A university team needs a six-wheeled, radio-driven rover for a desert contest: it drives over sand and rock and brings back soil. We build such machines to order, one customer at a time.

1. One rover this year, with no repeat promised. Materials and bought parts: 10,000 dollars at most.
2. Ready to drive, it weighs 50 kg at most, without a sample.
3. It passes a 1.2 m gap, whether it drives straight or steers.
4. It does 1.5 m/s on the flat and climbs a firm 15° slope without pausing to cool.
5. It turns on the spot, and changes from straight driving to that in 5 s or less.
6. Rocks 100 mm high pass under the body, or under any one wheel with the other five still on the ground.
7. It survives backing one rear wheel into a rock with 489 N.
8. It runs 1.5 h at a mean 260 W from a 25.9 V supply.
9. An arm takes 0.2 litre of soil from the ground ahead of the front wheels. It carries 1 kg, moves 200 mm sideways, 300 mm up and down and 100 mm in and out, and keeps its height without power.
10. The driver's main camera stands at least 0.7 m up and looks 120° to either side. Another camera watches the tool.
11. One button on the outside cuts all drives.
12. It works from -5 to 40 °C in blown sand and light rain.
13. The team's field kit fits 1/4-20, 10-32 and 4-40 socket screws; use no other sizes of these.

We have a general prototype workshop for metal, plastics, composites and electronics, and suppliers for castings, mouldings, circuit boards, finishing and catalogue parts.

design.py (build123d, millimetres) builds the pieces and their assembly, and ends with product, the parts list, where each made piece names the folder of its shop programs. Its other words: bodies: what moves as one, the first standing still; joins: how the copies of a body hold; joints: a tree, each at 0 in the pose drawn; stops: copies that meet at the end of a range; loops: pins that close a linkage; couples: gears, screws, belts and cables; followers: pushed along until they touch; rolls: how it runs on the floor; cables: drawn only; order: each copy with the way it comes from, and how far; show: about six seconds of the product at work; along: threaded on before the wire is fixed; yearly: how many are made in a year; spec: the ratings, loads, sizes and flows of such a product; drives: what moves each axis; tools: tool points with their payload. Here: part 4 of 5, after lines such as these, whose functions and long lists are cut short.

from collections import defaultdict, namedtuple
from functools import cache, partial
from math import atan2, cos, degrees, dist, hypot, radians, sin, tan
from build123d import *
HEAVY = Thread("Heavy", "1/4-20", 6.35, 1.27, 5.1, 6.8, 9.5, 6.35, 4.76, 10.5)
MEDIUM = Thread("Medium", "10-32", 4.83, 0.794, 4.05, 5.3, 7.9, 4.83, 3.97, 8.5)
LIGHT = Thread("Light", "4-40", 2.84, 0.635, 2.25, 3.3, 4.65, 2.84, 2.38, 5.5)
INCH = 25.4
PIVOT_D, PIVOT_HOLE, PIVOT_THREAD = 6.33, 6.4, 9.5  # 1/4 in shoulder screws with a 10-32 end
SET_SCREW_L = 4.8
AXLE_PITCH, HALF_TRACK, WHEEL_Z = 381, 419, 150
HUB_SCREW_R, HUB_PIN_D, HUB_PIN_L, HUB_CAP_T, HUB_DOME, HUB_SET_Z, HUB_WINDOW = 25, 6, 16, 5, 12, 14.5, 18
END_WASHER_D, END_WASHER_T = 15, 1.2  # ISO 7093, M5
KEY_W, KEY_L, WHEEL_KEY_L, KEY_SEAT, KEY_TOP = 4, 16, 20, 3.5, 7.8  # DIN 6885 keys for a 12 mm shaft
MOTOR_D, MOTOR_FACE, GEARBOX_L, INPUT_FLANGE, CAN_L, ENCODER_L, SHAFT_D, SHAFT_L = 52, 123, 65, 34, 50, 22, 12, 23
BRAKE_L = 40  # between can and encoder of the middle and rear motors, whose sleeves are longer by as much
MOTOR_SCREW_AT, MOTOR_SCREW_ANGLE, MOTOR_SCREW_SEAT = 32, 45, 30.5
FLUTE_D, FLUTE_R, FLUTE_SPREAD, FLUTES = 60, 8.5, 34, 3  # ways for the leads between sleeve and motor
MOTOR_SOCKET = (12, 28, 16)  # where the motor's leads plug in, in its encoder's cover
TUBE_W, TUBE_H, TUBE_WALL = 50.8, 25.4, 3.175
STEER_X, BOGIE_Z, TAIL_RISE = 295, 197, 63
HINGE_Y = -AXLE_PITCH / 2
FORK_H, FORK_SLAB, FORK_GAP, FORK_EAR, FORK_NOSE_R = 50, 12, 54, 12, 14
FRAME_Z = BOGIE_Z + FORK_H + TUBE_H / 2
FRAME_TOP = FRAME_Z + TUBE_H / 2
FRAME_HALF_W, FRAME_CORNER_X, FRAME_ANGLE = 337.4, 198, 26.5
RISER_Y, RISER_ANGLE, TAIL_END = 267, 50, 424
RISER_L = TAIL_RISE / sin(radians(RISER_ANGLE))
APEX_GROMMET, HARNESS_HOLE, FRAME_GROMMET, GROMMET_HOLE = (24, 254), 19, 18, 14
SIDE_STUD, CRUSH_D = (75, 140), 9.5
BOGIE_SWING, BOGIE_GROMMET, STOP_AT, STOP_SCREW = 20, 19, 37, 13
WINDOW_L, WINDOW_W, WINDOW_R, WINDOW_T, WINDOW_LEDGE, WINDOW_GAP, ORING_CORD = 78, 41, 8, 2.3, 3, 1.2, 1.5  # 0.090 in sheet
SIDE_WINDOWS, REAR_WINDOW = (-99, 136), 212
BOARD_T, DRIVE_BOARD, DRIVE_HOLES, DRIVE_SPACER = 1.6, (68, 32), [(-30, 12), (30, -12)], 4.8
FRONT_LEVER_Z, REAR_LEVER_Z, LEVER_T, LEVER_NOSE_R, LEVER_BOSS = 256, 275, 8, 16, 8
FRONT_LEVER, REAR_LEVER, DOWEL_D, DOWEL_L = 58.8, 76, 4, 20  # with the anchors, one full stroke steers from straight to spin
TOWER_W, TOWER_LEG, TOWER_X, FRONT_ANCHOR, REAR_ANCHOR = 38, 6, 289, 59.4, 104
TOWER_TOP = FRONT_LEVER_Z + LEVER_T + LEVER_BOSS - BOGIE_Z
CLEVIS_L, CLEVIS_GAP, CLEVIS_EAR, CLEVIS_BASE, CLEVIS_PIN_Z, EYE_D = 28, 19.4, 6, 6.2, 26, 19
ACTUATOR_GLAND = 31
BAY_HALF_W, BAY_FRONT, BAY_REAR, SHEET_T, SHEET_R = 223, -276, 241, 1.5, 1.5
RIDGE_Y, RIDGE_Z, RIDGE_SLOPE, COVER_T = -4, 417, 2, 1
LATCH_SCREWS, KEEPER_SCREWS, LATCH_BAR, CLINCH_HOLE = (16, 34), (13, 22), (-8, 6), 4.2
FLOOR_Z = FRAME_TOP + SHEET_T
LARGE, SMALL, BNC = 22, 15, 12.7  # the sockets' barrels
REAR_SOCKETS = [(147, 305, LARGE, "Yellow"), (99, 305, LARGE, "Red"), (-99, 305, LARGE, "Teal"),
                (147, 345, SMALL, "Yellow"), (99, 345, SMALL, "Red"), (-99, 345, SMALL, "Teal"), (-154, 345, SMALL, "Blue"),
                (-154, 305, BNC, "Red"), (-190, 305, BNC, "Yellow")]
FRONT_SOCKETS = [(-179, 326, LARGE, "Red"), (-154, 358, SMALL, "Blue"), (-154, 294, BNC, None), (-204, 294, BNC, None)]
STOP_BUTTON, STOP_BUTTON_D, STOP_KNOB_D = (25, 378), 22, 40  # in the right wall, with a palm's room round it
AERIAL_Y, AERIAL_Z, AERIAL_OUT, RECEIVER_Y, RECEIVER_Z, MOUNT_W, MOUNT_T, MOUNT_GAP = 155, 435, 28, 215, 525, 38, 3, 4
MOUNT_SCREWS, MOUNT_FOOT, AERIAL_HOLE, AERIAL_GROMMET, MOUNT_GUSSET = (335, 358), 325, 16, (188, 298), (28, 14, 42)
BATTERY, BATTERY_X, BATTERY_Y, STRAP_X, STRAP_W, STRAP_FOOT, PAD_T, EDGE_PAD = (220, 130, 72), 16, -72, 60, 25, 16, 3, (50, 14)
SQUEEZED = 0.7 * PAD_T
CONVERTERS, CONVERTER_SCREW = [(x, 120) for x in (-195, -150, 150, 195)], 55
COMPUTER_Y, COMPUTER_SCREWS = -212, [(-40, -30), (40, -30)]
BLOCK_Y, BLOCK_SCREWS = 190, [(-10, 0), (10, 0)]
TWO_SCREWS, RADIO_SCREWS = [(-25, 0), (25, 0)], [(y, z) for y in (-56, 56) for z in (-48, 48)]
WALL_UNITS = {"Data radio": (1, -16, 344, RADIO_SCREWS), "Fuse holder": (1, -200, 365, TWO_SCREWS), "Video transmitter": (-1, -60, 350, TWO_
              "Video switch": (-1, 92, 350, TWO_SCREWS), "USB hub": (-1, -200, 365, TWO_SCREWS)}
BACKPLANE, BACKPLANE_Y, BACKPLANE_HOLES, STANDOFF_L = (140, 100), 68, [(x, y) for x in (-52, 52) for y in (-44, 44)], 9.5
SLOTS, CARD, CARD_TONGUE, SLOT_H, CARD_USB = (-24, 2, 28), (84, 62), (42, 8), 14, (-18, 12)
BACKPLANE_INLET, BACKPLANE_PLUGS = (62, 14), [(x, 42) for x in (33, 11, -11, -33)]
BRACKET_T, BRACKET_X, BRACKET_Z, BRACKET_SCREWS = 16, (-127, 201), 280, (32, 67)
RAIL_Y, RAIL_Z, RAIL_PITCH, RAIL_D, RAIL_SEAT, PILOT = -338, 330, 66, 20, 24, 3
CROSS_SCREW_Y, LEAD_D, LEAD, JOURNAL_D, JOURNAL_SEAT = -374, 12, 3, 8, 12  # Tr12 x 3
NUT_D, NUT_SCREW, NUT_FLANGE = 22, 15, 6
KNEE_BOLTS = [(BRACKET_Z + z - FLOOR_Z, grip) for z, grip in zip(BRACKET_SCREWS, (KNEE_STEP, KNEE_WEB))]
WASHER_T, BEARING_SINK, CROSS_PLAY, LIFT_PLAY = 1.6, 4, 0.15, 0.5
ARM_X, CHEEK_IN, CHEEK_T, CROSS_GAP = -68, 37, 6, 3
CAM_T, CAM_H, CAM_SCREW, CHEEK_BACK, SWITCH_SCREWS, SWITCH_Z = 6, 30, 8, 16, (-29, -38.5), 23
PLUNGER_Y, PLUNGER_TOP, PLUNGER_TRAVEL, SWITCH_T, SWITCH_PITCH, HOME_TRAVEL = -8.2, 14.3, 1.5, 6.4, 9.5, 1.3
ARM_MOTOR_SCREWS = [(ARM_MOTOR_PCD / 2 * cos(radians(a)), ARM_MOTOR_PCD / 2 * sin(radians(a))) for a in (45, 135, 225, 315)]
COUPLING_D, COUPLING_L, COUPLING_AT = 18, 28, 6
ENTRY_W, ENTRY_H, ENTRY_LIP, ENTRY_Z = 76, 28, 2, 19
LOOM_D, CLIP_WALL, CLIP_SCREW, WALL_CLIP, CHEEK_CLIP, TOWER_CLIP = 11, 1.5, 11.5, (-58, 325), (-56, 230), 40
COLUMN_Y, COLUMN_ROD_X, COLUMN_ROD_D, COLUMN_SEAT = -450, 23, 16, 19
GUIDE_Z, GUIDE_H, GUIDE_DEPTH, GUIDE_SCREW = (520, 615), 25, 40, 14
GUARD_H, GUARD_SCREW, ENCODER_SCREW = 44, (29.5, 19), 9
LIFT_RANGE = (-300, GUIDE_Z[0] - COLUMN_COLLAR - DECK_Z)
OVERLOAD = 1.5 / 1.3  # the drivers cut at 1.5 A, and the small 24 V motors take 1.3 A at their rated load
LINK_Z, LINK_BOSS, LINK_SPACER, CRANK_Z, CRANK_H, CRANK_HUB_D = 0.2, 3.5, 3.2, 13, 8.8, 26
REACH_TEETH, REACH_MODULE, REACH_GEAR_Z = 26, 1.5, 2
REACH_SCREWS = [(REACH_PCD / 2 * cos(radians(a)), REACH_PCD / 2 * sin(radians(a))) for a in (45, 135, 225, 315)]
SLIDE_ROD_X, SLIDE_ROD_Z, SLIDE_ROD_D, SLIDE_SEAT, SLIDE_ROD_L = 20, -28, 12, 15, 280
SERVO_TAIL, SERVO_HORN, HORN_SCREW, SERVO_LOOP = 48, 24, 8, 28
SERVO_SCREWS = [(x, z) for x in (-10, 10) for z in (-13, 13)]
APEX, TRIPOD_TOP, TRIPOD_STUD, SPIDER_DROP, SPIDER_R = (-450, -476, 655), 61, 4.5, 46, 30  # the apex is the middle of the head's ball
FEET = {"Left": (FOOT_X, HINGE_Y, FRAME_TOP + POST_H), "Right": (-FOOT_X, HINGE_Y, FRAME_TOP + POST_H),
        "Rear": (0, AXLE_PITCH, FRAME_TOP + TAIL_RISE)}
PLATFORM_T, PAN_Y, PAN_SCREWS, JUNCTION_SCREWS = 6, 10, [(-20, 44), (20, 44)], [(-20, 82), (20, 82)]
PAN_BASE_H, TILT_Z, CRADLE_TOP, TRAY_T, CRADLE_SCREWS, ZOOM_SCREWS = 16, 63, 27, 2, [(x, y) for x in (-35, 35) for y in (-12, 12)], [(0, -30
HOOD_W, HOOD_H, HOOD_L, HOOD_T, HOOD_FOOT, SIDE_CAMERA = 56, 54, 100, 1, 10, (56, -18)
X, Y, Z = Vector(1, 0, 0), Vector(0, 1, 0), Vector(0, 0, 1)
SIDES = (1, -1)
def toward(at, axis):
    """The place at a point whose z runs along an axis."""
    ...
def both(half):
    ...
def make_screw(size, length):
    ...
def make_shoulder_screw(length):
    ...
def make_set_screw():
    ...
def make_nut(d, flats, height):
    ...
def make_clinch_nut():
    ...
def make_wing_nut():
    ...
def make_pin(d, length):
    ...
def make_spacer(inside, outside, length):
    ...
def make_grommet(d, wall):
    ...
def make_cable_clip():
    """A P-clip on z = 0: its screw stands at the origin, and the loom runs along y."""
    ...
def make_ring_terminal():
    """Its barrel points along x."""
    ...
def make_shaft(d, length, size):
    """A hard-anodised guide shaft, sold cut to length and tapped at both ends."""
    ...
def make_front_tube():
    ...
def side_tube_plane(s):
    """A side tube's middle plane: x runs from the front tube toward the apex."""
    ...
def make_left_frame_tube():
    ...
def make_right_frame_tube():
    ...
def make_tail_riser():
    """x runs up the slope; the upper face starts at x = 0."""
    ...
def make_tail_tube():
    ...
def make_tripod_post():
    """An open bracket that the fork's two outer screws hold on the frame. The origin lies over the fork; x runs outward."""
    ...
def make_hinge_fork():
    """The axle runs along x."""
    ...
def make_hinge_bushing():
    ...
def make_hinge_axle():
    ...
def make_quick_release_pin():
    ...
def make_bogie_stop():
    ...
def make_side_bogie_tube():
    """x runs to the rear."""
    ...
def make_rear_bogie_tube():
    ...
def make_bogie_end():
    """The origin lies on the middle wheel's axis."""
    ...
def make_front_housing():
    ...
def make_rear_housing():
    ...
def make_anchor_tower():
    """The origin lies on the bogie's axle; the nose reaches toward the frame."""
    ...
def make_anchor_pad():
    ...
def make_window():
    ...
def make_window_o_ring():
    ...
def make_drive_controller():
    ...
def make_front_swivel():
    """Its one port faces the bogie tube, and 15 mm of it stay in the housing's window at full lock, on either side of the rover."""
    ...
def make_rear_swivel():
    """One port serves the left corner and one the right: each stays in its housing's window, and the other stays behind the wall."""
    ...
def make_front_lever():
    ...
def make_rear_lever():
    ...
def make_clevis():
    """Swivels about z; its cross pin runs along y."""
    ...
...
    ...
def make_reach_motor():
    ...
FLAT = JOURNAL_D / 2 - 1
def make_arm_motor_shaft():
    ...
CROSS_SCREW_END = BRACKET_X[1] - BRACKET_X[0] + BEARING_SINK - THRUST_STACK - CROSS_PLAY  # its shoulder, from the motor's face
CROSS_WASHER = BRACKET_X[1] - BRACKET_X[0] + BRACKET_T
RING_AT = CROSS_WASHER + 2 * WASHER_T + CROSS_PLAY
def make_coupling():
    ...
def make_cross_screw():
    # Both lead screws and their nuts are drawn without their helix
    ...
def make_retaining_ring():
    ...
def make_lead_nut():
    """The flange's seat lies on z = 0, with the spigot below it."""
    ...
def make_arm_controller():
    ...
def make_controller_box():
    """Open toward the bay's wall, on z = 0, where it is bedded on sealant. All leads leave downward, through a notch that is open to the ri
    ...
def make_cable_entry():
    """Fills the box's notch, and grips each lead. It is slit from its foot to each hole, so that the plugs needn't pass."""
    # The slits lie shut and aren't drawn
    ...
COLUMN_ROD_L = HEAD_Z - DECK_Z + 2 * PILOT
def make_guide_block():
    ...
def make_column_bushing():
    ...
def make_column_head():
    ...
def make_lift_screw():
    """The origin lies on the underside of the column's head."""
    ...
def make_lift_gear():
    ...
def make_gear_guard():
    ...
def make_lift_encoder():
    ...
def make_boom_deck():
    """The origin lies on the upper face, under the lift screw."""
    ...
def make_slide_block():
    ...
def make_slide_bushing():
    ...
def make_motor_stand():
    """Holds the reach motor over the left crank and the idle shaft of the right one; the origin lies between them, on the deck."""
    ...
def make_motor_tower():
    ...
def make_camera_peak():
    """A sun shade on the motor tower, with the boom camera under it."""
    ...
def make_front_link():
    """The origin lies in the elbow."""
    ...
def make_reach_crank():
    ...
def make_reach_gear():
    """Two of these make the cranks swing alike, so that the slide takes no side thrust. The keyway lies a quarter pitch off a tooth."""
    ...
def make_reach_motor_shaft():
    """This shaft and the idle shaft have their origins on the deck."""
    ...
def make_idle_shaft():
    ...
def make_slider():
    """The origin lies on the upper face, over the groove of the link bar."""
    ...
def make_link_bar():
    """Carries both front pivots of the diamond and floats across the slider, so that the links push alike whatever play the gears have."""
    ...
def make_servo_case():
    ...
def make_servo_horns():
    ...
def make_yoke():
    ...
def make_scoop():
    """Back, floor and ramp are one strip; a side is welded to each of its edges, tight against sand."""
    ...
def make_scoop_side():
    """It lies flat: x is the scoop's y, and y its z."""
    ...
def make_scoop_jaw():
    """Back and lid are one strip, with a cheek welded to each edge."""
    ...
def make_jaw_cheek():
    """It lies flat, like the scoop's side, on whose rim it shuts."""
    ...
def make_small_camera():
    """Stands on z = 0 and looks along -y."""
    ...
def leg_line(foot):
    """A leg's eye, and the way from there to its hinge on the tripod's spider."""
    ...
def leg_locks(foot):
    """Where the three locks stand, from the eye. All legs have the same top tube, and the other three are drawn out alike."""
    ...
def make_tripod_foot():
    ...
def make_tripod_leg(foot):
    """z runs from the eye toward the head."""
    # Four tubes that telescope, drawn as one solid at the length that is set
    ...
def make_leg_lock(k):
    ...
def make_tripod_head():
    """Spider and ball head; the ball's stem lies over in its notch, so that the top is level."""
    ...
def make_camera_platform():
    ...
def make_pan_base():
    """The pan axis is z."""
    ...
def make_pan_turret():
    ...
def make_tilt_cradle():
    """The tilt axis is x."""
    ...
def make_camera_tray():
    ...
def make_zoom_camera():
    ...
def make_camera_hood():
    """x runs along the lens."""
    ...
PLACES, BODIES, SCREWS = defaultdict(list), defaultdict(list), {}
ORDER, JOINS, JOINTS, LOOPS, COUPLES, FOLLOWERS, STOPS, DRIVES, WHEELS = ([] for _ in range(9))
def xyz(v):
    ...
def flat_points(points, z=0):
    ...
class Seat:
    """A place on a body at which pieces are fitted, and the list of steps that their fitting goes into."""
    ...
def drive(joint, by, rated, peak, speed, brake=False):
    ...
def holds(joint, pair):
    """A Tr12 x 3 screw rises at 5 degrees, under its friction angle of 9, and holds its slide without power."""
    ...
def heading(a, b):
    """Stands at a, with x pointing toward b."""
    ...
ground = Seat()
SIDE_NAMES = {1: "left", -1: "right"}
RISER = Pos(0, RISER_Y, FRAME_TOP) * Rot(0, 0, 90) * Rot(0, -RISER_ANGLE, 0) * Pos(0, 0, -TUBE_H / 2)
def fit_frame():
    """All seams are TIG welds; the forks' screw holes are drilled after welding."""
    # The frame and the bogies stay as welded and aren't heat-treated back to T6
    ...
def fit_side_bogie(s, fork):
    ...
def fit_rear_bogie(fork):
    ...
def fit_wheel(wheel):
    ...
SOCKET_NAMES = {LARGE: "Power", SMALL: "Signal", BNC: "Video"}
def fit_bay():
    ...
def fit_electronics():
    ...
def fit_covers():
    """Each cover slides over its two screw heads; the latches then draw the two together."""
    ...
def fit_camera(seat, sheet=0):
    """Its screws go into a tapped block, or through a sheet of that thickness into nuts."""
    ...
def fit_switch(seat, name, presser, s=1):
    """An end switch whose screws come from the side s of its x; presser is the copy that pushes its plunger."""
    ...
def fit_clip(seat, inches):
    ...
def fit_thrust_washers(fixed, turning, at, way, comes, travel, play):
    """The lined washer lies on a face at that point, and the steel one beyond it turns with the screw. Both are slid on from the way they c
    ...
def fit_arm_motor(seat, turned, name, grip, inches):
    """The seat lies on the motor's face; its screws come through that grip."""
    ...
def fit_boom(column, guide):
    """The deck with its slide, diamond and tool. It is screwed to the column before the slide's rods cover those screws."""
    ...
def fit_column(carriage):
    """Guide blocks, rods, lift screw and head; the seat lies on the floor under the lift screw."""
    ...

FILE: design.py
def fit_arm():
    base = ground.aside()
    stroke = [x + s * (BRACKET_T / 2 + CROSS_GAP + CHEEK_IN + CHEEK_T) - ARM_X for x, s in zip(BRACKET_X, SIDES)]
    carriage = base.joint("cross slide", X, stroke, Pos(ARM_X, 0, 0), "slide")
    column, guide, collar = fit_column(carriage.on(Pos(0, COLUMN_Y, 0)))
    face = Plane(origin=(BRACKET_X[0] - BRACKET_T / 2, CROSS_SCREW_Y, RAIL_Z), x_dir=-Y, z_dir=X).location
    screw = base.joint("cross screw", X, at=face)
    for s in SIDES:
        bench = carriage.aside(Pos(s * (CHEEK_IN + CHEEK_T / 2), RAIL_Y, RAIL_Z))
        cheek = bench.put("Carriage cheek")
        for z in both(RAIL_PITCH / 2):
            bench.press("Rail bushing", (-s * CHEEK_T / 2, 0, z), -X * s, cheek)
        if s > 0:
            nut = bench.on(Plane(origin=(-CHEEK_T / 2, CROSS_SCREW_Y - RAIL_Y, 0), x_dir=Z, z_dir=-X).location)
            lead = [screw.add("Cross screw"), nut.add("Cross nut")]
            nut.step(lead, Z, 250)
            nut.screws(MEDIUM, 1 / 2, [(x, 0, NUT_FLANGE) for x in both(NUT_SCREW)], Z)
            end = Seat(face, screw.body, bench.steps)
            end.put("Coupling", Pos(0, 0, COUPLING_AT), -Z, 20)
            end.several("Set screw", [(FLAT, 0, COUPLING_AT + COUPLING_SCREWS[1])], X, 10)
        carriage.bring(bench, f"{SIDE_NAMES[s]} cheek", X * s, 100)
        carriage.screws(MEDIUM, 5 / 8, [(s * (CHEEK_IN + CHEEK_T), COLUMN_Y + y, z + GUIDE_H / 2) for y in both(GUIDE_SCREW) for z in GUIDE_Z], X * s)
    fit_clip(carriage.on(Plane(origin=(CHEEK_IN + CHEEK_T, RAIL_Y + CHEEK_CLIP[0], RAIL_Z + CHEEK_CLIP[1]), x_dir=Z, z_dir=X).location), 5 / 16)
    fit_thrust_washers(base.on(face), screw, Z * (CROSS_SCREW_END + CROSS_PLAY + 2 * WASHER_T), -Z, Z, 30, CROSS_PLAY)
    cam = carriage.on(Plane(origin=(0, RAIL_Y + CHEEK_BACK, RAIL_Z), x_dir=-X, z_dir=Y).location)
    trip = cam.put("Cross cam")
    cam.screws(LIGHT, 1 / 2, [(x, y, CAM_T) for x in both(CHEEK_IN + CHEEK_T / 2) for y in both(CAM_SCREW)], Z)
    base.several("Cross rail", [(BRACKET_X[0] + BRACKET_T / 2 - PILOT, RAIL_Y, RAIL_Z + z) for z in both(RAIL_PITCH / 2)], X, 120)
    for x, s, name in zip(BRACKET_X, SIDES, ("Motor bracket", "Bearing bracket")):
        bench = base.aside(Pos(x, BAY_FRONT, BRACKET_Z))
        bracket = bench.put(name)
        fit_switch(bench.on(Pos(s * (BRACKET_T + SWITCH_T) / 2, sum(SWITCH_SCREWS) / 2, SWITCH_Z)), f"{SIDE_NAMES[-s]} end switch", trip, s)
        if s > 0:
            motor = fit_arm_motor(Seat(face, bench.body, bench.steps), screw, "Cross motor", BRACKET_T - 8, 1 / 2)
        else:
            bench.press("Journal bushing", (BEARING_SINK - BRACKET_T / 2, *CROSS_AXIS), -X, bracket)
        base.bring(bench, name, -X * s, 40)
        base.screws(HEAVY, 3 / 4, [(x - s * (BRACKET_T / 2 - 6.5), RAIL_Y, RAIL_Z + z) for z in both(RAIL_PITCH / 2)], -X * s)
    screw.several("Set screw", [(FLAT, 0, COUPLING_AT + COUPLING_SCREWS[0])], X, 30)
    fit_thrust_washers(base.on(face), screw, Z * CROSS_WASHER, Z, Z, 10, CROSS_PLAY)
    screw.put("Retaining ring", Pos(0, 0, RING_AT), travel=10, join=("snap", lead[0]))
    COUPLES.append({"follows": "cross screw", "drive": "cross slide", "ratio": -360 / LEAD, "between": lead, "unit": True})
    holds("cross slide", lead)
    drive("cross slide", motor, 195, round(195 * OVERLOAD), 20)
    wrist, deck = fit_boom(column, guide)
    STOPS.append({"joint": "lift", "at": LIFT_RANGE[1], "between": [deck, collar]})
    ground.bring(base, "arm", -Y, 80)
    for (z, grip), inches in zip(KNEE_BOLTS, (2, 1)):
        ground.screws(HEAVY, inches, [(x, BAY_FRONT + SHEET_T + grip, FLOOR_Z + z) for x in BRACKET_X], Y)
    return wrist


LOCK_NAMES = ("Lower leg lock", "Middle leg lock", "Upper leg lock")


def fit_tripod():
    parts, feet = [ground.add("Tripod head", Pos(*APEX))], []
    for foot, at in FEET.items():
        start, way = leg_line(foot)
        feet.append(ground.on(heading(at, tuple(start + way))))
        feet[-1].put("Tripod foot")
        feet[-1].pivot(1 / 4, Z * (INCH / 4))
        leg = ground.on(Plane(origin=start, x_dir=Vector(feet[-1].way(Y)).cross(way), z_dir=way).location)
        parts.append(leg.add(f"{foot} tripod leg"))
        locks = [leg.add(name, Pos(0, 0, z) * Rot(0, 0, 90)) for name, z in zip(LOCK_NAMES, leg_locks(foot))]
        JOINS.extend([lock, parts[-1], "press"] for lock in locks)  # each is a lever clamp, drawn shut
        parts += locks
    ORDER.append({"put": [ground.add("Medium nut", toward(Vector(FEET["Rear"]) - Z * TUBE_WALL, -Z))], "path": [[0, 0, -7], [0, 55, 0]]})
    ground.step(parts, Z, 30)
    for seat in feet:
        seat.pivot(1, (0, INCH - CLEVIS_GAP / 2, CLEVIS_PIN_Z), Y)
    platform = ground.on(Pos(*APEX) * Pos(0, 0, TRIPOD_TOP))
    platform.put("Camera platform")
    platform.put("Head junction box", Pos(0, JUNCTION_SCREWS[0][1], 0) * Rot(180, 0, 0), -Z, 20)
    platform.screws(LIGHT, 7 / 16, [(x, y, PLATFORM_T) for x, y in JUNCTION_SCREWS], Z)
    base = platform.on(Pos(0, PAN_Y, PLATFORM_T))
    pan = base.joint("pan", Z, (-135, 135))
    tilt = pan.joint("tilt", X, (-40, 40), Pos(0, 0, TILT_Z))
    unit = [base.add("Pan base"), pan.add("Pan turret"), tilt.add("Tilt cradle")]
    base.step(unit)
    platform.screws(LIGHT, 7 / 16, [(x, y, 0) for x, y in PAN_SCREWS], -Z)
    drive("pan", unit[:2], 1, 2.5, 120)
    drive("tilt", unit[1:], 1, 2.5, 120)
    bench = tilt.aside(Pos(0, 0, CRADLE_TOP))
    bench.put("Camera tray")
    bench.put("Zoom camera", Pos(0, 0, TRAY_T))
    bench.screws(LIGHT, 1 / 4, [(x, y, 0) for x, y in ZOOM_SCREWS], -Z)
    for s in SIDES:
        fit_camera(bench.on(Pos(s * SIDE_CAMERA[0], SIDE_CAMERA[1], TRAY_T)), TRAY_T)
    tilt.bring(bench, "cameras", Z, 30)
    tilt.put("Camera hood", Pos(0, 0, CRADLE_TOP + TRAY_T) * Rot(0, 0, 90))
    tilt.screws(LIGHT, 1 / 4, [(x, y, CRADLE_TOP + TRAY_T + HOOD_T) for x, y in CRADLE_SCREWS], Z)


def lay_out():
    forks = fit_frame()
    wheels = [*fit_side_bogie(1, forks["left"]), *fit_side_bogie(-1, forks["right"]), *fit_rear_bogie(forks["rear"])]
    fit_bay()
    wrist = fit_arm()
    fit_electronics()
    fit_covers()
    for wheel in wheels:
        fit_wheel(wheel)
    fit_tripod()
    return wrist


WRIST = lay_out()

# ---------------------------------------------------------------- pieces

PIECES, MAKERS = {}, {}
BAR, SHEET, BRIGHT, BLACK = "aluminium 6061-T6", "aluminium 5052-H32", "aluminium", "black anodised aluminium"


def made(name, make, material=BAR, finish=BRIGHT, folder=None):
    MAKERS[name] = make
    PIECES[name] = {"folder": folder or name.lower().replace(" ", "_"), "material": material, "finish": finish}


def bought(name, make, what, material, finish, grams=None, threads=None):
    MAKERS[name] = make
    PIECES[name] = {"bought": what, "material": material, "finish": finish, **({"grams": grams} if grams else {}), **({"threads": threads} if threads else {})}


def thread(d, pitch, at, along, length, male=False):
    return {"male": male, "d": d, "pitch": pitch, "from": xyz(at), "to": xyz(Vector(at) + Vector(along) * length)}

def taps(size, points, along, depth):
    return [thread(size.d, size.pitch, p, along, depth) for p in points]


for piece in (make_front_tube, make_left_frame_tube, make_right_frame_tube, make_tail_riser, make_tail_tube, make_tripod_post, make_hinge_fork,
              make_side_bogie_tube, make_rear_bogie_tube, make_bogie_end, make_front_housing, make_rear_housing, make_anchor_tower, make_anchor_pad,
              make_front_lever, make_rear_lever, make_clevis, make_motor_sleeve, make_long_motor_sleeve, make_knee, make_long_knee, make_carriage_cheek, make_coupling,
              make_column_head, make_boom_deck, make_motor_stand, make_motor_tower, make_front_link, make_reach_crank, make_camera_platform):
    made(piece.__name__[5:].replace("_", " ").capitalize(), piece)
for piece in (make_hub_cap, make_motor_bracket, make_bearing_bracket, make_guide_block, make_slide_block, make_slider):
    made(piece.__name__[5:].replace("_", " ").capitalize(), piece, finish=BLACK)
for piece in (make_bay, make_front_cover, make_rear_cover, make_aerial_mount, make_receiver_mount, make_battery_strap, make_battery_stop, make_camera_peak, make_scoop_jaw, make_jaw_cheek, make_camera_hood):
    made(piece.__name__[5:].replace("_", " ").capitalize(), piece, SHEET)
for piece in (make_yoke, make_scoop, make_scoop_side, make_camera_tray):
    made(piece.__name__[5:].replace("_", " ").capitalize(), piece, SHEET, BLACK)
for piece in (make_hinge_bushing, make_bogie_stop, make_journal_bushing):
    made(piece.__name__[5:].replace("_", " ").capitalize(), piece, "PA6", "white plastic")
for piece in (make_rail_bushing, make_column_bushing, make_slide_bushing, make_link_bar):  # dry on anodising, acetal has two thirds of nylon's friction
    made(piece.__name__[5:].replace("_", " ").capitalize(), piece, "acetal (POM)", "white plastic")
for piece in (make_drive_controller, make_backplane, make_controller_card, make_steering_card, make_arm_controller):
    made(piece.__name__[5:].replace("_", " ").capitalize(), piece, "FR4", "green plastic")
made("Tripod foot", make_tripod_foot, finish=BLACK)
made("Wheel hub", make_wheel_hub, "aluminium 7075-T6")  # the key bears with 90 MPa when a wheel slips, and 204 at the motor's stall
made("Hinge axle", make_hinge_axle, "stainless steel 303", "stainless steel")
made("Front swivel", make_front_swivel, "acetal (POM)", "white plastic")
made("Rear swivel", make_rear_swivel, "acetal (POM)", "white plastic")
made("Window", make_window, "PC", "clear")
made("Idle shaft", make_idle_shaft, "stainless steel 303", "stainless steel")
made("Reach gear", make_reach_gear, "brass C360", "brass")
for piece in (make_strap_pad, make_edge_pad, make_battery_mat):
    made(piece.__name__[5:].replace("_", " ").capitalize(), piece, "foam", "black rubber")
made("Cross cam", make_cross_cam, "aluminium 7075-T6")
made("Lift gear", make_lift_gear, "brass C360", "brass")
made("Gear guard", make_gear_guard, "PA12", "#c9c2b8 plastic")
made("Controller box", make_controller_box, "PA12", "black plastic")

STEEL, INOX = "alloy steel", "stainless steel 304"
for name, (size, inches) in SCREWS.items():
    bought(name, partial(make_screw, size, inches * INCH), f"socket cap screw {size.label} x {inches:g} in, nylon patch", STEEL, "blackened steel",
           threads=[thread(size.d, size.pitch, (0, 0, 0), -Z, inches * INCH, True)])
for inches in (1 / 4, 3 / 8, 1 / 2, 1):
    bought(f"Shoulder screw {round(inches * INCH)}", partial(make_shoulder_screw, inches * INCH), f"shoulder screw 1/4 x {inches:g} in, 10-32, thread lock", INOX, "stainless steel",
           threads=[thread(MEDIUM.d, MEDIUM.pitch, (0, 0, -inches * INCH), -Z, PIVOT_THREAD, True)])
bought("Set screw", make_set_screw, "socket set screw 10-32 x 3/16 in, thread lock", STEEL, "blackened steel", threads=[thread(MEDIUM.d, MEDIUM.pitch, (0, 0, 0), Z, SET_SCREW_L, True)])
for name, d, pitch, flats, height, what in (("Medium nut", MEDIUM.d, MEDIUM.pitch, 9.5, 4.4, "thin lock nut 10-32"), ("Light nut", LIGHT.d, LIGHT.pitch, 6.35, 3.6, "lock nut 4-40"),
                                            ("Standoff", LIGHT.d, LIGHT.pitch, 4.76, STANDOFF_L, "hexagon standoff 4-40 x 3/8 in"), ("Aerial nut", AERIAL_HOLE, 1, 20, 3, "panel nut M16 x 1"),
                                            *((f"{kind} nut", d, 1, d + 4, 3, f"panel nut {d} mm") for d, kind in ((STOP_BUTTON_D, "Stop switch"), (SMALL, "Signal socket"), (BNC, "Video socket")))):
    bought(name, partial(make_nut, d, flats, height), what, INOX, "stainless steel", threads=[thread(d, pitch, (0, 0, 0), Z, height)])
bought("Wing nut", make_wing_nut, "wing nut 1/4-20", INOX, "stainless steel", threads=taps(HEAVY, [(0, 0, 0)], Z, 7))
bought("Lever dowel", partial(make_pin, DOWEL_D, DOWEL_L), f"ISO2338 {DOWEL_D}x{DOWEL_L}", INOX, "stainless steel")
bought("Drive pin", partial(make_pin, HUB_PIN_D, HUB_PIN_L), f"ISO2338 {HUB_PIN_D}x{HUB_PIN_L}", INOX, "stainless steel")
for name, length in (("Key", KEY_L), ("Wheel key", WHEEL_KEY_L)):
    bought(name, partial(make_key, length), f"parallel key DIN 6885 A 4 x 4 x {length}", "steel C45", "steel")
bought("End washer", partial(make_spacer, MEDIUM.clear, END_WASHER_D, END_WASHER_T), "large washer 5.3 x 15 x 1.2", INOX, "stainless steel")
bought("Cable clip", make_cable_clip, f"nylon P-clip for an {LOOM_D} mm loom", "PA6", "black plastic")
bought("Cable entry", make_cable_entry, f"slit cable entry grommet for a {ENTRY_W} x {ENTRY_H} notch, pierced to suit", "rubber EPDM", "black rubber")
bought("Ring terminal", make_ring_terminal, "insulated ring terminal no. 4", "brass", "#e8d22a plastic", 1)
bought("Seam seal", make_seam_seal, f"self-adhesive sponge rubber T-strip, cut {2 * BAY_HALF_W} long", "rubber EPDM", "black rubber")
bought("Card guide", make_card_guide, f"upright card guide with latch, for a card {CARD[1]} high", "PA6", "black plastic", threads=taps(LIGHT, [(0, 0, 0)], Z, 8))
bought("Quick-release pin", make_quick_release_pin, "detent pin 5 x 26 with ring", INOX, "stainless steel", 8)
bought("Board spacer", partial(make_spacer, 3, 5.5, DRIVE_SPACER), "nylon spacer no. 4 x 3/16 in", "PA6", "white plastic")
bought("Mount spacer", partial(make_spacer, MEDIUM.clear, 12, MOUNT_GAP), "aluminium spacer 5.3 x 12 x 4", BAR, BRIGHT)
bought("Link spacer", partial(make_spacer, 6.5, 14, LINK_SPACER), "nylon spacer 1/4 x 9/16 x 1/8 in", "PA6", "white plastic")
bought("Gear washer", partial(make_spacer, 12.2, 20, REACH_GEAR_Z), "nylon washer 12.2 x 20 x 2", "PA6", "white plastic")
bought("Thrust washer", partial(make_spacer, 8.4, 16, WASHER_T), "dry thrust washer 8.4 x 16 x 1.6, bronze with a PTFE lining", "phosphor bronze", "bronze")
bought("Steel washer", partial(make_spacer, 8.4, 16, WASHER_T), "ISO7089 M8", INOX, "stainless steel")
bought("Retaining ring", make_retaining_ring, "retaining ring DIN 471, 8 x 0.8", "stainless spring steel 301", "stainless steel")
bought("Crush sleeve", partial(make_spacer, 6.5, CRUSH_D, TUBE_H - TUBE_WALL), "aluminium spacer 1/4 x 3/8 x 7/8 in", BAR, BRIGHT)
bought("Fork grommet", partial(make_grommet, HARNESS_HOLE, FORK_SLAB + TUBE_WALL), "rubber sleeve grommet for a 19 mm hole, 15 long", "rubber EPDM", "black rubber")
bought("Frame grommet", partial(make_grommet, FRAME_GROMMET, TUBE_WALL), "rubber grommet for an 18 mm hole in 1/8 in wall", "rubber EPDM", "black rubber")
bought("Bogie grommet", partial(make_grommet, GROMMET_HOLE, TUBE_WALL), "rubber grommet for a 14 mm hole in 1/8 in wall", "rubber EPDM", "black rubber")
bought("Wall grommet", partial(make_grommet, FRAME_GROMMET, SHEET_T), "rubber grommet for an 18 mm hole in 1.5 mm sheet", "rubber EPDM", "black rubber")
bought("Window O-ring", make_window_o_ring, f"O-ring 67 x {ORING_CORD}", "rubber EPDM", "black rubber")
bought("Red cap", make_red_cap, "push-on vinyl cap for 2-1/2 in tube", "TPE", "#d01f1a plastic", 12)

DRIVE_MOTOR = "planetary gear motor 52 mm, 24 V, 26:1, 136 rpm, 4.5 N m, 29.4 N m at stall, with encoder, lead socket, suppression capacitors and tapped shaft end"
for kind, brake, grams, what in (("Drive", 0, 1450, DRIVE_MOTOR), ("Braked", BRAKE_L, 1650, f"{DRIVE_MOTOR}, and spring-applied brake 24 V 8 W, 0.4 N m on the motor's own shaft")):
    bought(f"{kind} motor", partial(make_drive_motor, brake), what, "steel", "dark grey paint", grams, [thread(MEDIUM.d, MEDIUM.pitch, Z * MOTOR_SCREW_AT + way * (MOTOR_D / 2), -way, 7) for way in MOTOR_SCREW_WAYS])
    bought(f"{kind} shaft", make_drive_shaft, what, "steel", "steel", 42, taps(MEDIUM, [(0, 0, SHAFT_END)], -Z, 12))
ACTUATOR = "electric linear actuator 24 V 1.3 A, 512 N moving and 2200 N at rest, 12.7 mm/s, stroke 49.8, self-locking, with potentiometer and end switches"
bought("Actuator case", make_actuator_case, ACTUATOR, "aluminium and zinc", BRIGHT, 830)
bought("Actuator collar", make_actuator_collar, ACTUATOR, "PA6", "black plastic", 8)
bought("Actuator rod", make_actuator_rod, ACTUATOR, BAR, "chrome", 110)
bought("Tyre", make_tyre, "balloon tyre 300 x 180, polyurethane, 2 to 4 psi", "TPU", "#a2a49e rubber", 960)
bought("Inner rim half", partial(make_rim_half, -1), "inner rim half of a 300 mm balloon wheel, centre tube removed", "PP", "black plastic", 160)
bought("Outer rim half", partial(make_rim_half, 1), "outer rim half of a 300 mm balloon wheel, centre tube removed", "PP", "black plastic", 130)

bought("Latch", make_latch, "draw latch with adjustable loop, 48 mm", INOX, "stainless steel", 14)
bought("Clinch nut", make_clinch_nut, "self-clinching nut 4-40", INOX, "stainless steel", threads=taps(LIGHT, [(0, 0, -COVER_T)], Z, COVER_T + 1.8))
bought("Latch keeper", make_latch_keeper, "keeper for a 48 mm draw latch", INOX, "stainless steel", 4, taps(LIGHT, [(0, y, 0) for y in KEEPER_SCREWS], Z, 4))
PANEL_STUD = [thread(AERIAL_HOLE, 1, (0, 0, 0), -Z, 12, True)]
bought("Whip base", make_whip_base, "whip aerial with two coils, 760 mm", "brass", "chrome", 110, PANEL_STUD)
bought("Whip", make_whip, "whip aerial with two coils, 760 mm", INOX, "black paint", 45)
bought("Rod aerial", make_rod_aerial, "collinear rod aerial, 415 mm", "glass fibre", "white paint", 170, PANEL_STUD)
bought("Satellite receiver", make_satellite_receiver, "GPS receiver puck, 5 V 0.5 W", "ASA", "black plastic", 90, PANEL_STUD)
for d, kind in SOCKET_NAMES.items():
    what, finish = {LARGE: "circular connector, 4 poles, 23 A", SMALL: "circular connector, 12 poles, 5 A", BNC: "BNC connector, 75 ohm"}[d], "#6f6a48 paint" if d == LARGE else "nickel"
    bought(f"{kind} socket", partial(make_socket, d), f"panel socket of a {what}", BAR, finish, round(d * d / 22), [thread(d, 1, (0, 0, 6), Z, 10, True), thread(d, 1, (0, 0, 0), -Z, 14, True)][:1 if d == LARGE else 2])
    bought(f"{kind} plug", partial(make_plug, d), f"keyed plug of a {what}", BAR, finish, round(d * d / 16), [thread(d, 1, (0, 0, 6), Z, 10)])
COLOURS = {"Yellow": "#e8d22a", "Red": "#c8242a", "Teal": "#14847c", "Blue": "#1f62c8"}
for _, _, d, colour in REAR_SOCKETS:
    if colour:
        kind = SOCKET_NAMES[d].lower()
        bought(f"{colour} {kind} boot", partial(make_boot, d), f"{colour.lower()} heat-shrink boot, {d} mm", "TPE", f"{COLOURS[colour]} rubber")
STOP_SWITCH = "emergency stop battery disconnect switch, 22 mm neck, latching, 48 V 100 A"
bought("Emergency stop switch", make_stop_switch, STOP_SWITCH, "PA6-GF30 V0", "black plastic", 140,
       [thread(STOP_BUTTON_D, 1, (0, 0, -SHEET_T), Z, 15, True), thread(8, 1.25, (0, 0, 22), Z, 9, True)])
bought("Emergency stop knob", make_stop_knob, STOP_SWITCH, "PC", "red plastic", 10, [thread(8, 1.25, (0, 0, 22), Z, 10)])
bought("Battery", make_battery, "lithium polymer battery 25.9 V 20 Ah with protection, thermistor and keyed plug", "cells in shrink sleeve", "blue plastic", 3600)
CONVERTER_HOLES = [(0, y) for y in both(CONVERTER_SCREW)]
for name, size, holes, fins, what, finish, grams in (
        ("Converter", (37, 135, 24), CONVERTER_HOLES, 4, "DC-DC converter module, 6 to 34 V in, 10 A out, set over USB, with blade fuse", BRIGHT, 95),
        ("Computer", (115, 101, 27), COMPUTER_SCREWS, 12, "fanless embedded computer 12 V 8 W", BLACK, 370),
        ("Data radio", (122, 106, 18), RADIO_SCREWS, 6, "data radio modem 12 V 5 W", BRIGHT, 200),
        ("Video transmitter", (90, 52, 24), TWO_SCREWS, 6, "video transmitter 12 V 6 W", BRIGHT, 130),
        ("Video switch", (70, 44, 20), TWO_SCREWS, 0, "video switch, four 75 ohm inputs to one output, fed and set over USB", "black plastic", 50),
        ("USB hub", (80, 40, 20), TWO_SCREWS, 0, "USB hub, 7 ports, 5 V", "black plastic", 60),
        ("Distribution block", (130, 30, 22), BLOCK_SCREWS, 7, "power distribution block, 2 poles, 100 A, with a blade fuse for each way", "black plastic", 110),
        ("Fuse holder", (70, 26, 24), TWO_SCREWS, 0, "bolt-down fuse holder with 80 A fuse", "black plastic", 45),
        ("Head junction box", (60, 44, 22), [(x, 0) for x, _ in JUNCTION_SCREWS], 0, "servo controller with video switch, 6 V", "black plastic", 55)):
    bought(name, partial(make_unit, size, holes, fins), what, "electronics in a case", finish, grams, taps(LIGHT, flat_points(holes), Z, 7))
bought("Card slot", make_card_slot, "card edge connector, 2 x 16 contacts, 2.54 mm, 3 A each, with polarising key", "PBT-GF30 V0", "black plastic", 6)

for name, d, length, size in (("Cross rail", RAIL_D, RAIL_L, HEAVY), ("Column rod", COLUMN_ROD_D, COLUMN_ROD_L, HEAVY), ("Slide rod", SLIDE_ROD_D, SLIDE_ROD_L, MEDIUM)):
    bought(name, partial(make_shaft, d, length, size), f"hard-anodised aluminium guide shaft {d} x {length}, ends tapped {size.label}", BAR, "#8b8377 anodised aluminium",
           threads=taps(size, [(0, 0, 0)], Z, 3.5 * size.d) + taps(size, [(0, 0, length)], -Z, 3.5 * size.d))
for axis, make in (("Cross", make_cross_screw), ("Lift", make_lift_screw)):
    what = f"lead screw Tr12 x 3 with machined ends and flanged polymer nut, for the {axis.lower()} axis"
    bought(f"{axis} screw", make, what, INOX, "stainless steel")
    bought(f"{axis} nut", make_lead_nut, what, "acetal (POM)", "black plastic")
for axis in ("Cross", "Lift"):
    what = f"planetary gear motor 36 mm, 24 V 1.3 A, 14:1, 400 rpm, 0.45 N m, with encoder, for the {axis.lower()} axis"
    bought(f"{axis} motor", make_arm_motor, what, "steel", "black paint", 270, taps(LIGHT, flat_points(ARM_MOTOR_SCREWS), -Z, 7))
    bought(f"{axis} motor shaft", make_arm_motor_shaft, what, "steel", "steel", 13)
REACH_MOTOR = "planetary gear motor 42 mm, 24 V 1.3 A, 756:1, 7 rpm, 15 N m, 22 N m for a short time, keyed shaft, with encoder"
bought("Reach motor", make_reach_motor, REACH_MOTOR, "steel", "black paint", 720, taps(LIGHT, flat_points(REACH_SCREWS), -Z, 7))
bought("Reach motor shaft", make_reach_motor_shaft, REACH_MOTOR, "steel", "steel", 37)
bought("End switch", make_end_switch, "subminiature microswitch 5 A", "PBT-GF30 V0", "black plastic", 2)
bought("Switch plunger", make_switch_plunger, "subminiature microswitch 5 A", "acetal (POM)", "red plastic")
bought("Lift encoder", make_lift_encoder, "hollow-shaft encoder, 6 mm bore, 5 V", "PC", "black plastic", 25, taps(LIGHT, [(x, 0, 0) for x in both(ENCODER_SCREW)], Z, 6))
SERVO = "robot servo 12 V, 2 N m, 6 N m at stall, with magnetic encoder, horn and idler"
bought("Servo case", make_servo_case, SERVO, "PA6-GF30", "black plastic", 118, taps(LIGHT, [(x, SERVO_TAIL, z) for x, z in SERVO_SCREWS], -Y, 7))
bought("Servo horns", make_servo_horns, SERVO, BAR, BRIGHT, 12, [t for s in SIDES for t in taps(LIGHT, [(s * SERVO_HORN, 0, z) for z in both(HORN_SCREW)], -X * s, 3.4)])
bought("Small camera", make_small_camera, "miniature video camera 12 V 1 W", BAR, "black plastic", 35)
bought("Zoom camera", make_zoom_camera, "zoom block camera 12 V 4 W", "steel and glass", "black plastic", 230, taps(LIGHT, flat_points(ZOOM_SCREWS), Z, 7))
TRIPOD = "camera tripod with four-section legs of 350 to 1000 mm, flip locks and ball head"
bought("Tripod head", make_tripod_head, TRIPOD, "PA6-GF30", "black plastic", 240, [thread(HEAVY.d, HEAVY.pitch, (0, 0, TRIPOD_TOP), Z, TRIPOD_STUD, True)])
for foot in FEET:
    bought(f"{foot} tripod leg", partial(make_tripod_leg, foot), TRIPOD, BAR, "#a39687 anodised aluminium", 170)
for k, name in enumerate(LOCK_NAMES):
    bought(name, partial(make_leg_lock, k), TRIPOD, "PA6-GF30", "black plastic", 10 + k)
PAN_TILT = "pan and tilt unit with two geared 6 V servos, 1 N m, with potentiometers"
bought("Pan base", make_pan_base, PAN_TILT, "ABS", "black plastic", 130, taps(LIGHT, [(x, y - PAN_Y, 0) for x, y in PAN_SCREWS], Z, 7))
bought("Pan turret", make_pan_turret, PAN_TILT, "ABS", "black plastic", 120)
bought("Tilt cradle", make_tilt_cradle, PAN_TILT, BAR, BRIGHT, 45, taps(LIGHT, flat_points(CRADLE_SCREWS, CRADLE_TOP), -Z, 5))


def copies(name):
    shape = MAKERS[name]()
    return [at * shape for at in PLACES[name]]


# ---------------------------------------------------------------- cables
#
# Supply rails
#   25.9 V, 80 A   battery plug > fuse > emergency stop > distribution block, in 16 mm2; the stop cuts every drive and converter
#   25.9 V, 20 A   block, a fuse for each of the six drive controllers > yellow, red and teal power plugs > left, rear and right bogie, two 2.5 mm2 cores each
#   25.9 V, 7.5 A  block, fuse > backplane > two steering cards: 4 x 1.5 A at most
#   25.9 V, 7.5 A  block, fuse > front power plug > arm controller's three bridges: 1.5 + 1.5 + 1.9 A at most
#   12 V, 10 A     motor converter > front power plug > arm controller > wrist and jaw servos and the arm's two cameras: 2 x 4 + 0.2 A at most
#   12 V, 10 A     electronics converter > computer, data radio, video transmitter; > backplane > the head's cameras: 2.1 A
#    6 V, 10 A     servo converter > backplane > blue rear plug > head junction box > pan and tilt servos
#    5 V, 10 A     logic converter > backplane > controller card; USB hub, video switch and satellite receiver live off the computer's USB
# Loads and inputs
#   6 wheel motors (15 A limit) and encoders    the drive controller beside each, through the swivel or bogie end and the sleeve's flutes; RS-485 from the controller card;
#                                               a controller without orders shorts its motor, which brakes it
#   4 wheel brakes (0.33 A)                     the same controllers release them, by two cores in the encoder's lead
#   4 steering actuators (1.5 A limit), pots    steering cards, through the signal plugs and the frame's open ends
#   cross motor, its encoder, 2 end switches    arm controller, each by its own lead
#   lift motor and both its encoders            arm controller, by the column's lead
#   reach motor and encoder, home switches of lift and reach, both arm cameras, wrist and jaw servos    by the loom, which is clipped to bay, carriage and motor tower
#   5 cameras                                   BNC plugs > video switch > video transmitter > white aerial
#   data radio                                  whip aerial; radio, receiver, video switch and both controllers reach the computer through the hub
#   earth                                       a core of each bogie's harness ends on its hinge axle

CABLES = []
JACKET, GREY, RED = "black rubber", "grey plastic", "red plastic"


def cable(d, finish, *points):
    """A point is (x, y, z), on the body last named, with a direction after it where a hole or terminal sets one."""
    body, way = "frame", []
    for p in points:
        if isinstance(p, str):
            body = p
        else:
            way.append((body, Vector(*p[:3]), Vector(p[3]) if len(p) > 3 else None))
    through = []
    for k, (body, at, along) in enumerate(way):
        before, after = at - way[max(k - 1, 0)][1], way[min(k + 1, len(way) - 1)][1] - at
        mean = sum((v.normalized() for v in (before, after) if v.length), Vector())
        through.append([body, xyz(at), xyz((mean if along is None else along).normalized())])
    CABLES.append({"d": d, "finish": finish, "through": through})


STRANDS = [(2.4, 2.4, 2.4), (-2.4, -2.4, 2.4), (2.4, -2.4, -2.4), (-2.4, 2.4, -2.4), (0, 0, 0), (-2.4, 2.4, 2.4), (2.4, 2.4, -2.4), (-2.4, -2.4, -2.4)]
PLUG_OUT, PLUG_LEVEL = 38, TUBE_WALL - TUBE_H / 2 + DRIVE_SPACER + BOARD_T + 3


def strand(points, k):
    """One of the cables that run side by side along a way."""
    return [(*(Vector(*p[:3]) + Vector(STRANDS[k])), *p[3:]) for p in points]


def rear_plug(x, z):
    return [(x, BAY_REAR + PLUG_OUT, z, Y), (x - (8 if x > 0 else -8), BAY_REAR + 68, z)]


def backward(points):
    return [(*p[:3], -p[3]) if len(p) > 3 else p for p in points[::-1]]


def wire_bogie(name, trunk, plug_x, level, along, centre, windows):
    """Plus and minus to each drive controller; data to the first and on to the second."""
    def at(u, v, w, *way):
        return (*(Vector(*centre, level) + along * u + Z.cross(along) * v + Z * w), *way)

    def dive(x, v, u=0):
        s = 1 if x > 0 else -1
        return [at(s * (14 + u), v, 26), at(s * (BOGIE_GROMMET + u), v, TUBE_H / 2, -Z), at(s * (33 + u), 1.5 * v, 0), at(x - s * (DRIVE_BOARD[0] / 2 - 2), 2 * v, PLUG_LEVEL, along * s)]

    for k, x in enumerate(windows):
        for core, (colour, v) in enumerate(((RED, 1.8), (JACKET, -1.8))):
            cable(3, colour, *rear_plug(plug_x, 305), *strand(trunk, 2 * k + core), name, *dive(x, v, 1.8))
    cable(3.5, "green plastic", *rear_plug(plug_x, 345), *strand(trunk, 4), name, *dive(windows[0], 1.8, -1.6))
    cable(2.5, "white plastic", name, *backward(dive(windows[0], -1.8, -1.8)[1:]), at(0, -7, 27), *dive(windows[1], -1.8, -1.8)[1:])


def wire_motor(body, centre, out, way, foot, s, brake=BRAKE_L):
    """Two cores and the encoder's lead, from the controller at that centre along the way, and through the sleeve whose axis is at foot to the motor's socket."""
    board, across = centre + Z * PLUG_LEVEL, Z.cross(out)

    def sleeve(inward, angle, radius, *along):
        return (*(foot + Vector(-s * inward, radius * sin(radians(angle)), radius * cos(radians(angle)))), *along)

    gap, terminal = (MOTOR_D + FLUTE_D) / 4, DRIVE_BOARD[0] / 2 - 2
    for d, colour, start, side, turn_to in ((3, "blue plastic", out * terminal + across * 2.5, 1, 28), (3, "white plastic", out * terminal - across * 2.5, -1, 28), (2.5, GREY, out * 2 + across * 12 + Z * 3, 1, 36)):
        beside = Vector(0, 1.6 * side, 0) if d == 3 else Vector(s * 2.6, 0, 2)
        points = [p if isinstance(p, str) else (*(Vector(*p[:3]) + beside), *p[3:]) for p in way]
        cable(d, colour, body, (*(board + start), out), *points, sleeve(-3, 4 * side, 38, -Z), sleeve(-1, 17 * side, 29), sleeve(10, 28 * side, gap, -X * s), sleeve(28 + brake, turn_to * side, gap, -X * s),
              (*(foot + Vector(s * (MOTOR_TAIL - brake + 7), side * (turn_to - 22) * 0.8, MOTOR_SOCKET[0])), -Z))


def wire_actuator(name, harness, plug, anchor, pin):
    """The lead comes out of the frame's open end, and has a plug of its own that points upward."""
    along = (Vector(pin) - Vector(anchor)).normalized()
    gland, (at, way) = Vector(anchor) + along * ACTUATOR_GLAND + Z * (CLEVIS_PIN_Z + 60), plug
    start, end = (*at, way), (*(at + way * 28), way)
    cable(3.5, JACKET, *harness, start)
    cable(9, "white plastic", start, end)
    cable(3.5, GREY, end, name, (*(gland - along * 30 + Z * 32),), (*gland, -Z))


def wire_chassis():
    low, axle_end = FRAME_Z - 2, FORK_GAP / 2 + FORK_EAR + 2.25
    for s, plug_x in ((1, 147), (-1, -99)):
        side, x, ahead = SIDE_NAMES[s], s * STEER_X, -side_tube_plane(s).x_dir
        run = [(s * 55, 292, 318), (s * 27, 262, 303), (s * APEX_GROMMET[0], APEX_GROMMET[1], FRAME_TOP, -Z), (s * 33, 238, low + 1, ahead), (s * 62, 184, low, ahead), (s * 87, 144, low - 1, ahead),
               (s * 200, -112, low - 1), (s * 226, -163, low + 2), (s * 243, -186, low + 2), (s * 268, HINGE_Y, low + 2, X * s)]
        wire_bogie(f"{side} bogie", [*run, (x - s * 5, HINGE_Y, low - 4), (x, HINGE_Y, BOGIE_Z + FORK_H - 8, -Z)], plug_x, BOGIE_Z, Y, (x, HINGE_Y), SIDE_WINDOWS)
        level = BOGIE_Z + TOWER_TOP
        wire_actuator(f"{side} front actuator", [*rear_plug(plug_x, 345), *strand(run, 5), (s * FRAME_HALF_W, HINGE_Y + 4, low, X * s), (s * 358, -166, 262), (s * 342, -112, 268)],
                      (Vector(s * 328, -88, 305), Vector(-0.3 * s, 0.1, 1).normalized()), (s * TOWER_X, HINGE_Y + FRONT_ANCHOR, level), (s * (STEER_X - FRONT_LEVER), -AXLE_PITCH, level))
        cable(2, JACKET, *rear_plug(plug_x, 345), *strand(run, 6), (s * FRAME_HALF_W, HINGE_Y - 4, low, X * s), (s * 352, HINGE_Y - 6, 242), f"{side} bogie", (x + s * axle_end, HINGE_Y, BOGIE_Z + 18, -Z))
        level = BOGIE_Z + TAIL_RISE
        wire_motor(f"{side} bogie", Vector(x, HINGE_Y + SIDE_WINDOWS[0], BOGIE_Z), -Y,
                   [(x + s * 8, -340, BOGIE_Z - 1), f"{side} front steering", (x - s * 3, -AXLE_PITCH + 17, BOGIE_Z, -Y), (x, -AXLE_PITCH + 4, BOGIE_Z - 4)], Vector(x, -AXLE_PITCH, WHEEL_Z), s, 0)
        wire_motor(f"{side} bogie", Vector(x, HINGE_Y + SIDE_WINDOWS[1], BOGIE_Z), Y, [(x, -11, BOGIE_Z - 1, Y)], Vector(x, 0, WHEEL_Z), s)
        wire_motor("rear bogie", Vector(s * REAR_WINDOW, AXLE_PITCH, level), X * s, [(s * 260, AXLE_PITCH + 9, level - 2), f"{side} rear steering", (x - s * 14, AXLE_PITCH + 13, level - 2, Vector(s, -1, 0)),
                   (x - s * 4, AXLE_PITCH + 3, level - 5), (x, AXLE_PITCH, level - 22, -Z)], Vector(x, AXLE_PITCH, WHEEL_Z), s)
    grommet, tail = (RISER * Pos(0.55 * RISER_L, 0, TUBE_H / 2)).position, low + 1 + TAIL_RISE
    inward = Vector(0, sin(radians(RISER_ANGLE)), -cos(radians(RISER_ANGLE)))
    run = [(55, 290, 345), (*(grommet - inward * 28),), (*grommet, inward), (0, 314, 308), (0, 332, tail), (0, 358, tail, Y)]
    wire_bogie("rear bogie", [*run, (0, AXLE_PITCH - 5, tail - 6), (0, AXLE_PITCH, tail - 20, -Z)], 99, BOGIE_Z + TAIL_RISE, X, (0, AXLE_PITCH), both(REAR_WINDOW))
    level = REAR_LEVER_Z + LEVER_T
    for s, k in ((1, 6), (-1, 5)):
        wire_actuator(f"{SIDE_NAMES[s]} rear actuator", [*rear_plug(99, 345), *strand(run, k), (s * 7, AXLE_PITCH, tail), (s * 7, TAIL_END, tail, Y), (s * 26, 448, 335)],
                      (Vector(s * 50, 436, 366), Vector(0.5 * s, -0.5, 0.7).normalized()), (s * REAR_ANCHOR, AXLE_PITCH, level), (s * STEER_X, AXLE_PITCH - REAR_LEVER, level))
    cable(2, JACKET, *rear_plug(99, 345), *strand(run, 7), (0, TAIL_END, tail - 4, Y), (0, TAIL_END + 14, tail - 18), "rear bogie", (0, AXLE_PITCH + axle_end, BOGIE_Z + TAIL_RISE + 18, -Z))

def wire_bay():
    def socket(s, x, z):
        y = BAY_REAR - 14 if s > 0 else BAY_FRONT + 14
        return [(x, y - s * 24, z + 4), (x, y, z, Y * s)]

    def top(x, y, height):
        return [(x, y, FLOOR_Z + height + 25), (x, y, FLOOR_Z + height, -Z)]

    def on_wall(name, depth, dy=0, dz=0):
        s, y, z, _ = WALL_UNITS[name]
        x = s * (BAY_HALF_W - SHEET_T - depth)
        return [(x - s * 24, y + dy, z + dz + 3), (x, y + dy, z + dz, X * s)]

    def board(x, y):
        return top(x, BACKPLANE_Y + y, STANDOFF_L + BOARD_T + 5)

    def switch(dy):
        y, z = STOP_BUTTON
        return [(72 - BAY_HALF_W, y + 2 * dy, z - 8), (40 - BAY_HALF_W, y + dy, z, -X)]

    def way(x):
        return backward(top(x, BLOCK_Y, 22))

    hub, radio, video, selector = (partial(on_wall, *unit) for unit in (("USB hub", 20), ("Data radio", 18), ("Video transmitter", 24), ("Video switch", 20)))
    plug = (BATTERY_X + BATTERY[0] / 2 + 16, BATTERY_Y, FLOOR_Z + SQUEEZED + 45)
    cable(8, RED, (plug[0], plug[1] - 5, plug[2], X), (170, -110, 335), (152, -150, 358), *on_wall("Fuse holder", 24, 18)[1:])
    cable(8, RED, *backward(on_wall("Fuse holder", 24, -18)), (90, -190, 372), (-50, -110, 378), *switch(-9))
    cable(8, RED, *backward(switch(9)), (-112, 120, 355), *top(-58, BLOCK_Y, 22))
    cable(8, JACKET, (plug[0], plug[1] + 5, plug[2], X), (168, -35, 320), (140, 30, 322), (112, 120, 335), *top(58, BLOCK_Y, 22))
    for x, (socket_x, z, *_) in zip((46, 34, -46), REAR_SOCKETS):
        cable(9, RED, *way(x)[:1], ((x + socket_x) / 2, 176, 338), *socket(1, socket_x, z)[1:])
    for k, (x, y) in enumerate(CONVERTERS):
        cable(4, RED, *way(8 * (k - 1.5)), (x / 2, 180, 345), *top(x + 10, y + 50, 24))
    motors, electronics, servos, logic = [(x + 10, y - 50, 24) for x, y in CONVERTERS]
    inlet_x, inlet_y = BACKPLANE_INLET
    for source, x, y in ((electronics, -inlet_x, inlet_y), (servos, inlet_x, inlet_y), (logic, inlet_x, -inlet_y)):
        cable(4, RED, *backward(top(*source)), ((source[0] + x) / 2, 70, 345), *board(x, y))
    cable(5, RED, *way(-24), (-75, 135, 345), *board(-inlet_x, -inlet_y))
    cable(5, RED, *way(-34), (-100, 110, 335), (-145, -40, 325), (-160, -170, 335), *socket(-1, *FRONT_SOCKETS[0][:2]))
    cable(5, RED, *backward(top(*motors)), (-160, -40, 325), (-170, -170, 335), *socket(-1, *FRONT_SOCKETS[0][:2]))
    cable(4, RED, *backward(top(*electronics)), (-135, -60, 335), (-115, -170, 335), *top(-44, COMPUTER_Y, 27))
    cable(4, RED, *backward(top(*electronics)), (-150, 10, 345), *video(30))
    cable(4, RED, *backward(top(*electronics)), (-80, 12, 365), (110, 12, 365), *radio(40))
    for k, (x, z, d, _) in enumerate(REAR_SOCKETS[3:7]):
        cable(4, GREY, *backward(board(*BACKPLANE_PLUGS[k])), (0.7 * x, 160, 350), *socket(1, x, z))
    cable(4, JACKET, *backward(top(-26, COMPUTER_Y - 20, 27)), (-110, -228, 362), *hub(-25))
    cable(4, JACKET, *backward(hub(-12))[:1], *socket(-1, *FRONT_SOCKETS[1][:2]))
    cable(4, JACKET, *backward(hub(25)), (-140, -100, 368), (-90, -20, 372), (-30, 8, 335),
          (CARD_USB[0], BACKPLANE_Y + SLOTS[0] - 7, FLOOR_Z + STANDOFF_L + BOARD_T + SLOT_H + CARD_USB[1], Y))
    cable(4, JACKET, *backward(hub(0)), (0, -165, 372), *radio(-40))
    cable(4, JACKET, *backward(hub(33)), (-165, -60, 345), (-165, 30, 345), *selector(-28, 10))
    for k, (x, z, d, _) in enumerate(REAR_SOCKETS[7:]):
        cable(3.5, JACKET, *backward(selector(10 + 14 * k)), (x, 170, 325), *socket(1, x, z))
    for k, (x, z, d, _) in enumerate(FRONT_SOCKETS[2:]):
        cable(3.5, JACKET, *backward(selector(-4 - 14 * k)), (-170, 20, 322), (x, -160, 305), *socket(-1, x, z))
    cable(3.5, JACKET, *backward(selector(-28, -10)), (-168, 10, 338), *video(12))
    y, z = AERIAL_GROMMET
    for (s, mount), level, source, dz in zip(AERIAL_MOUNTS, (AERIAL_Z, AERIAL_Z, RECEIVER_Z), (radio(), video(-5), hub(12)), (0, 2, -2)):
        x = s * (BAY_HALF_W + MOUNT_GAP + AERIAL_OUT)
        cable(3.5, JACKET, *backward(source), (s * 165, 30, 335), (s * 175, 130, 325), (s * 200, y + 10, z + 16), (s * 213, y + 4, z + 5 + dz), (s * BAY_HALF_W, y, z + dz, X * s),
              (s * 248, (y + mount) / 2, z + 12), (x, mount, 350), (x, mount, level - 12, Z))
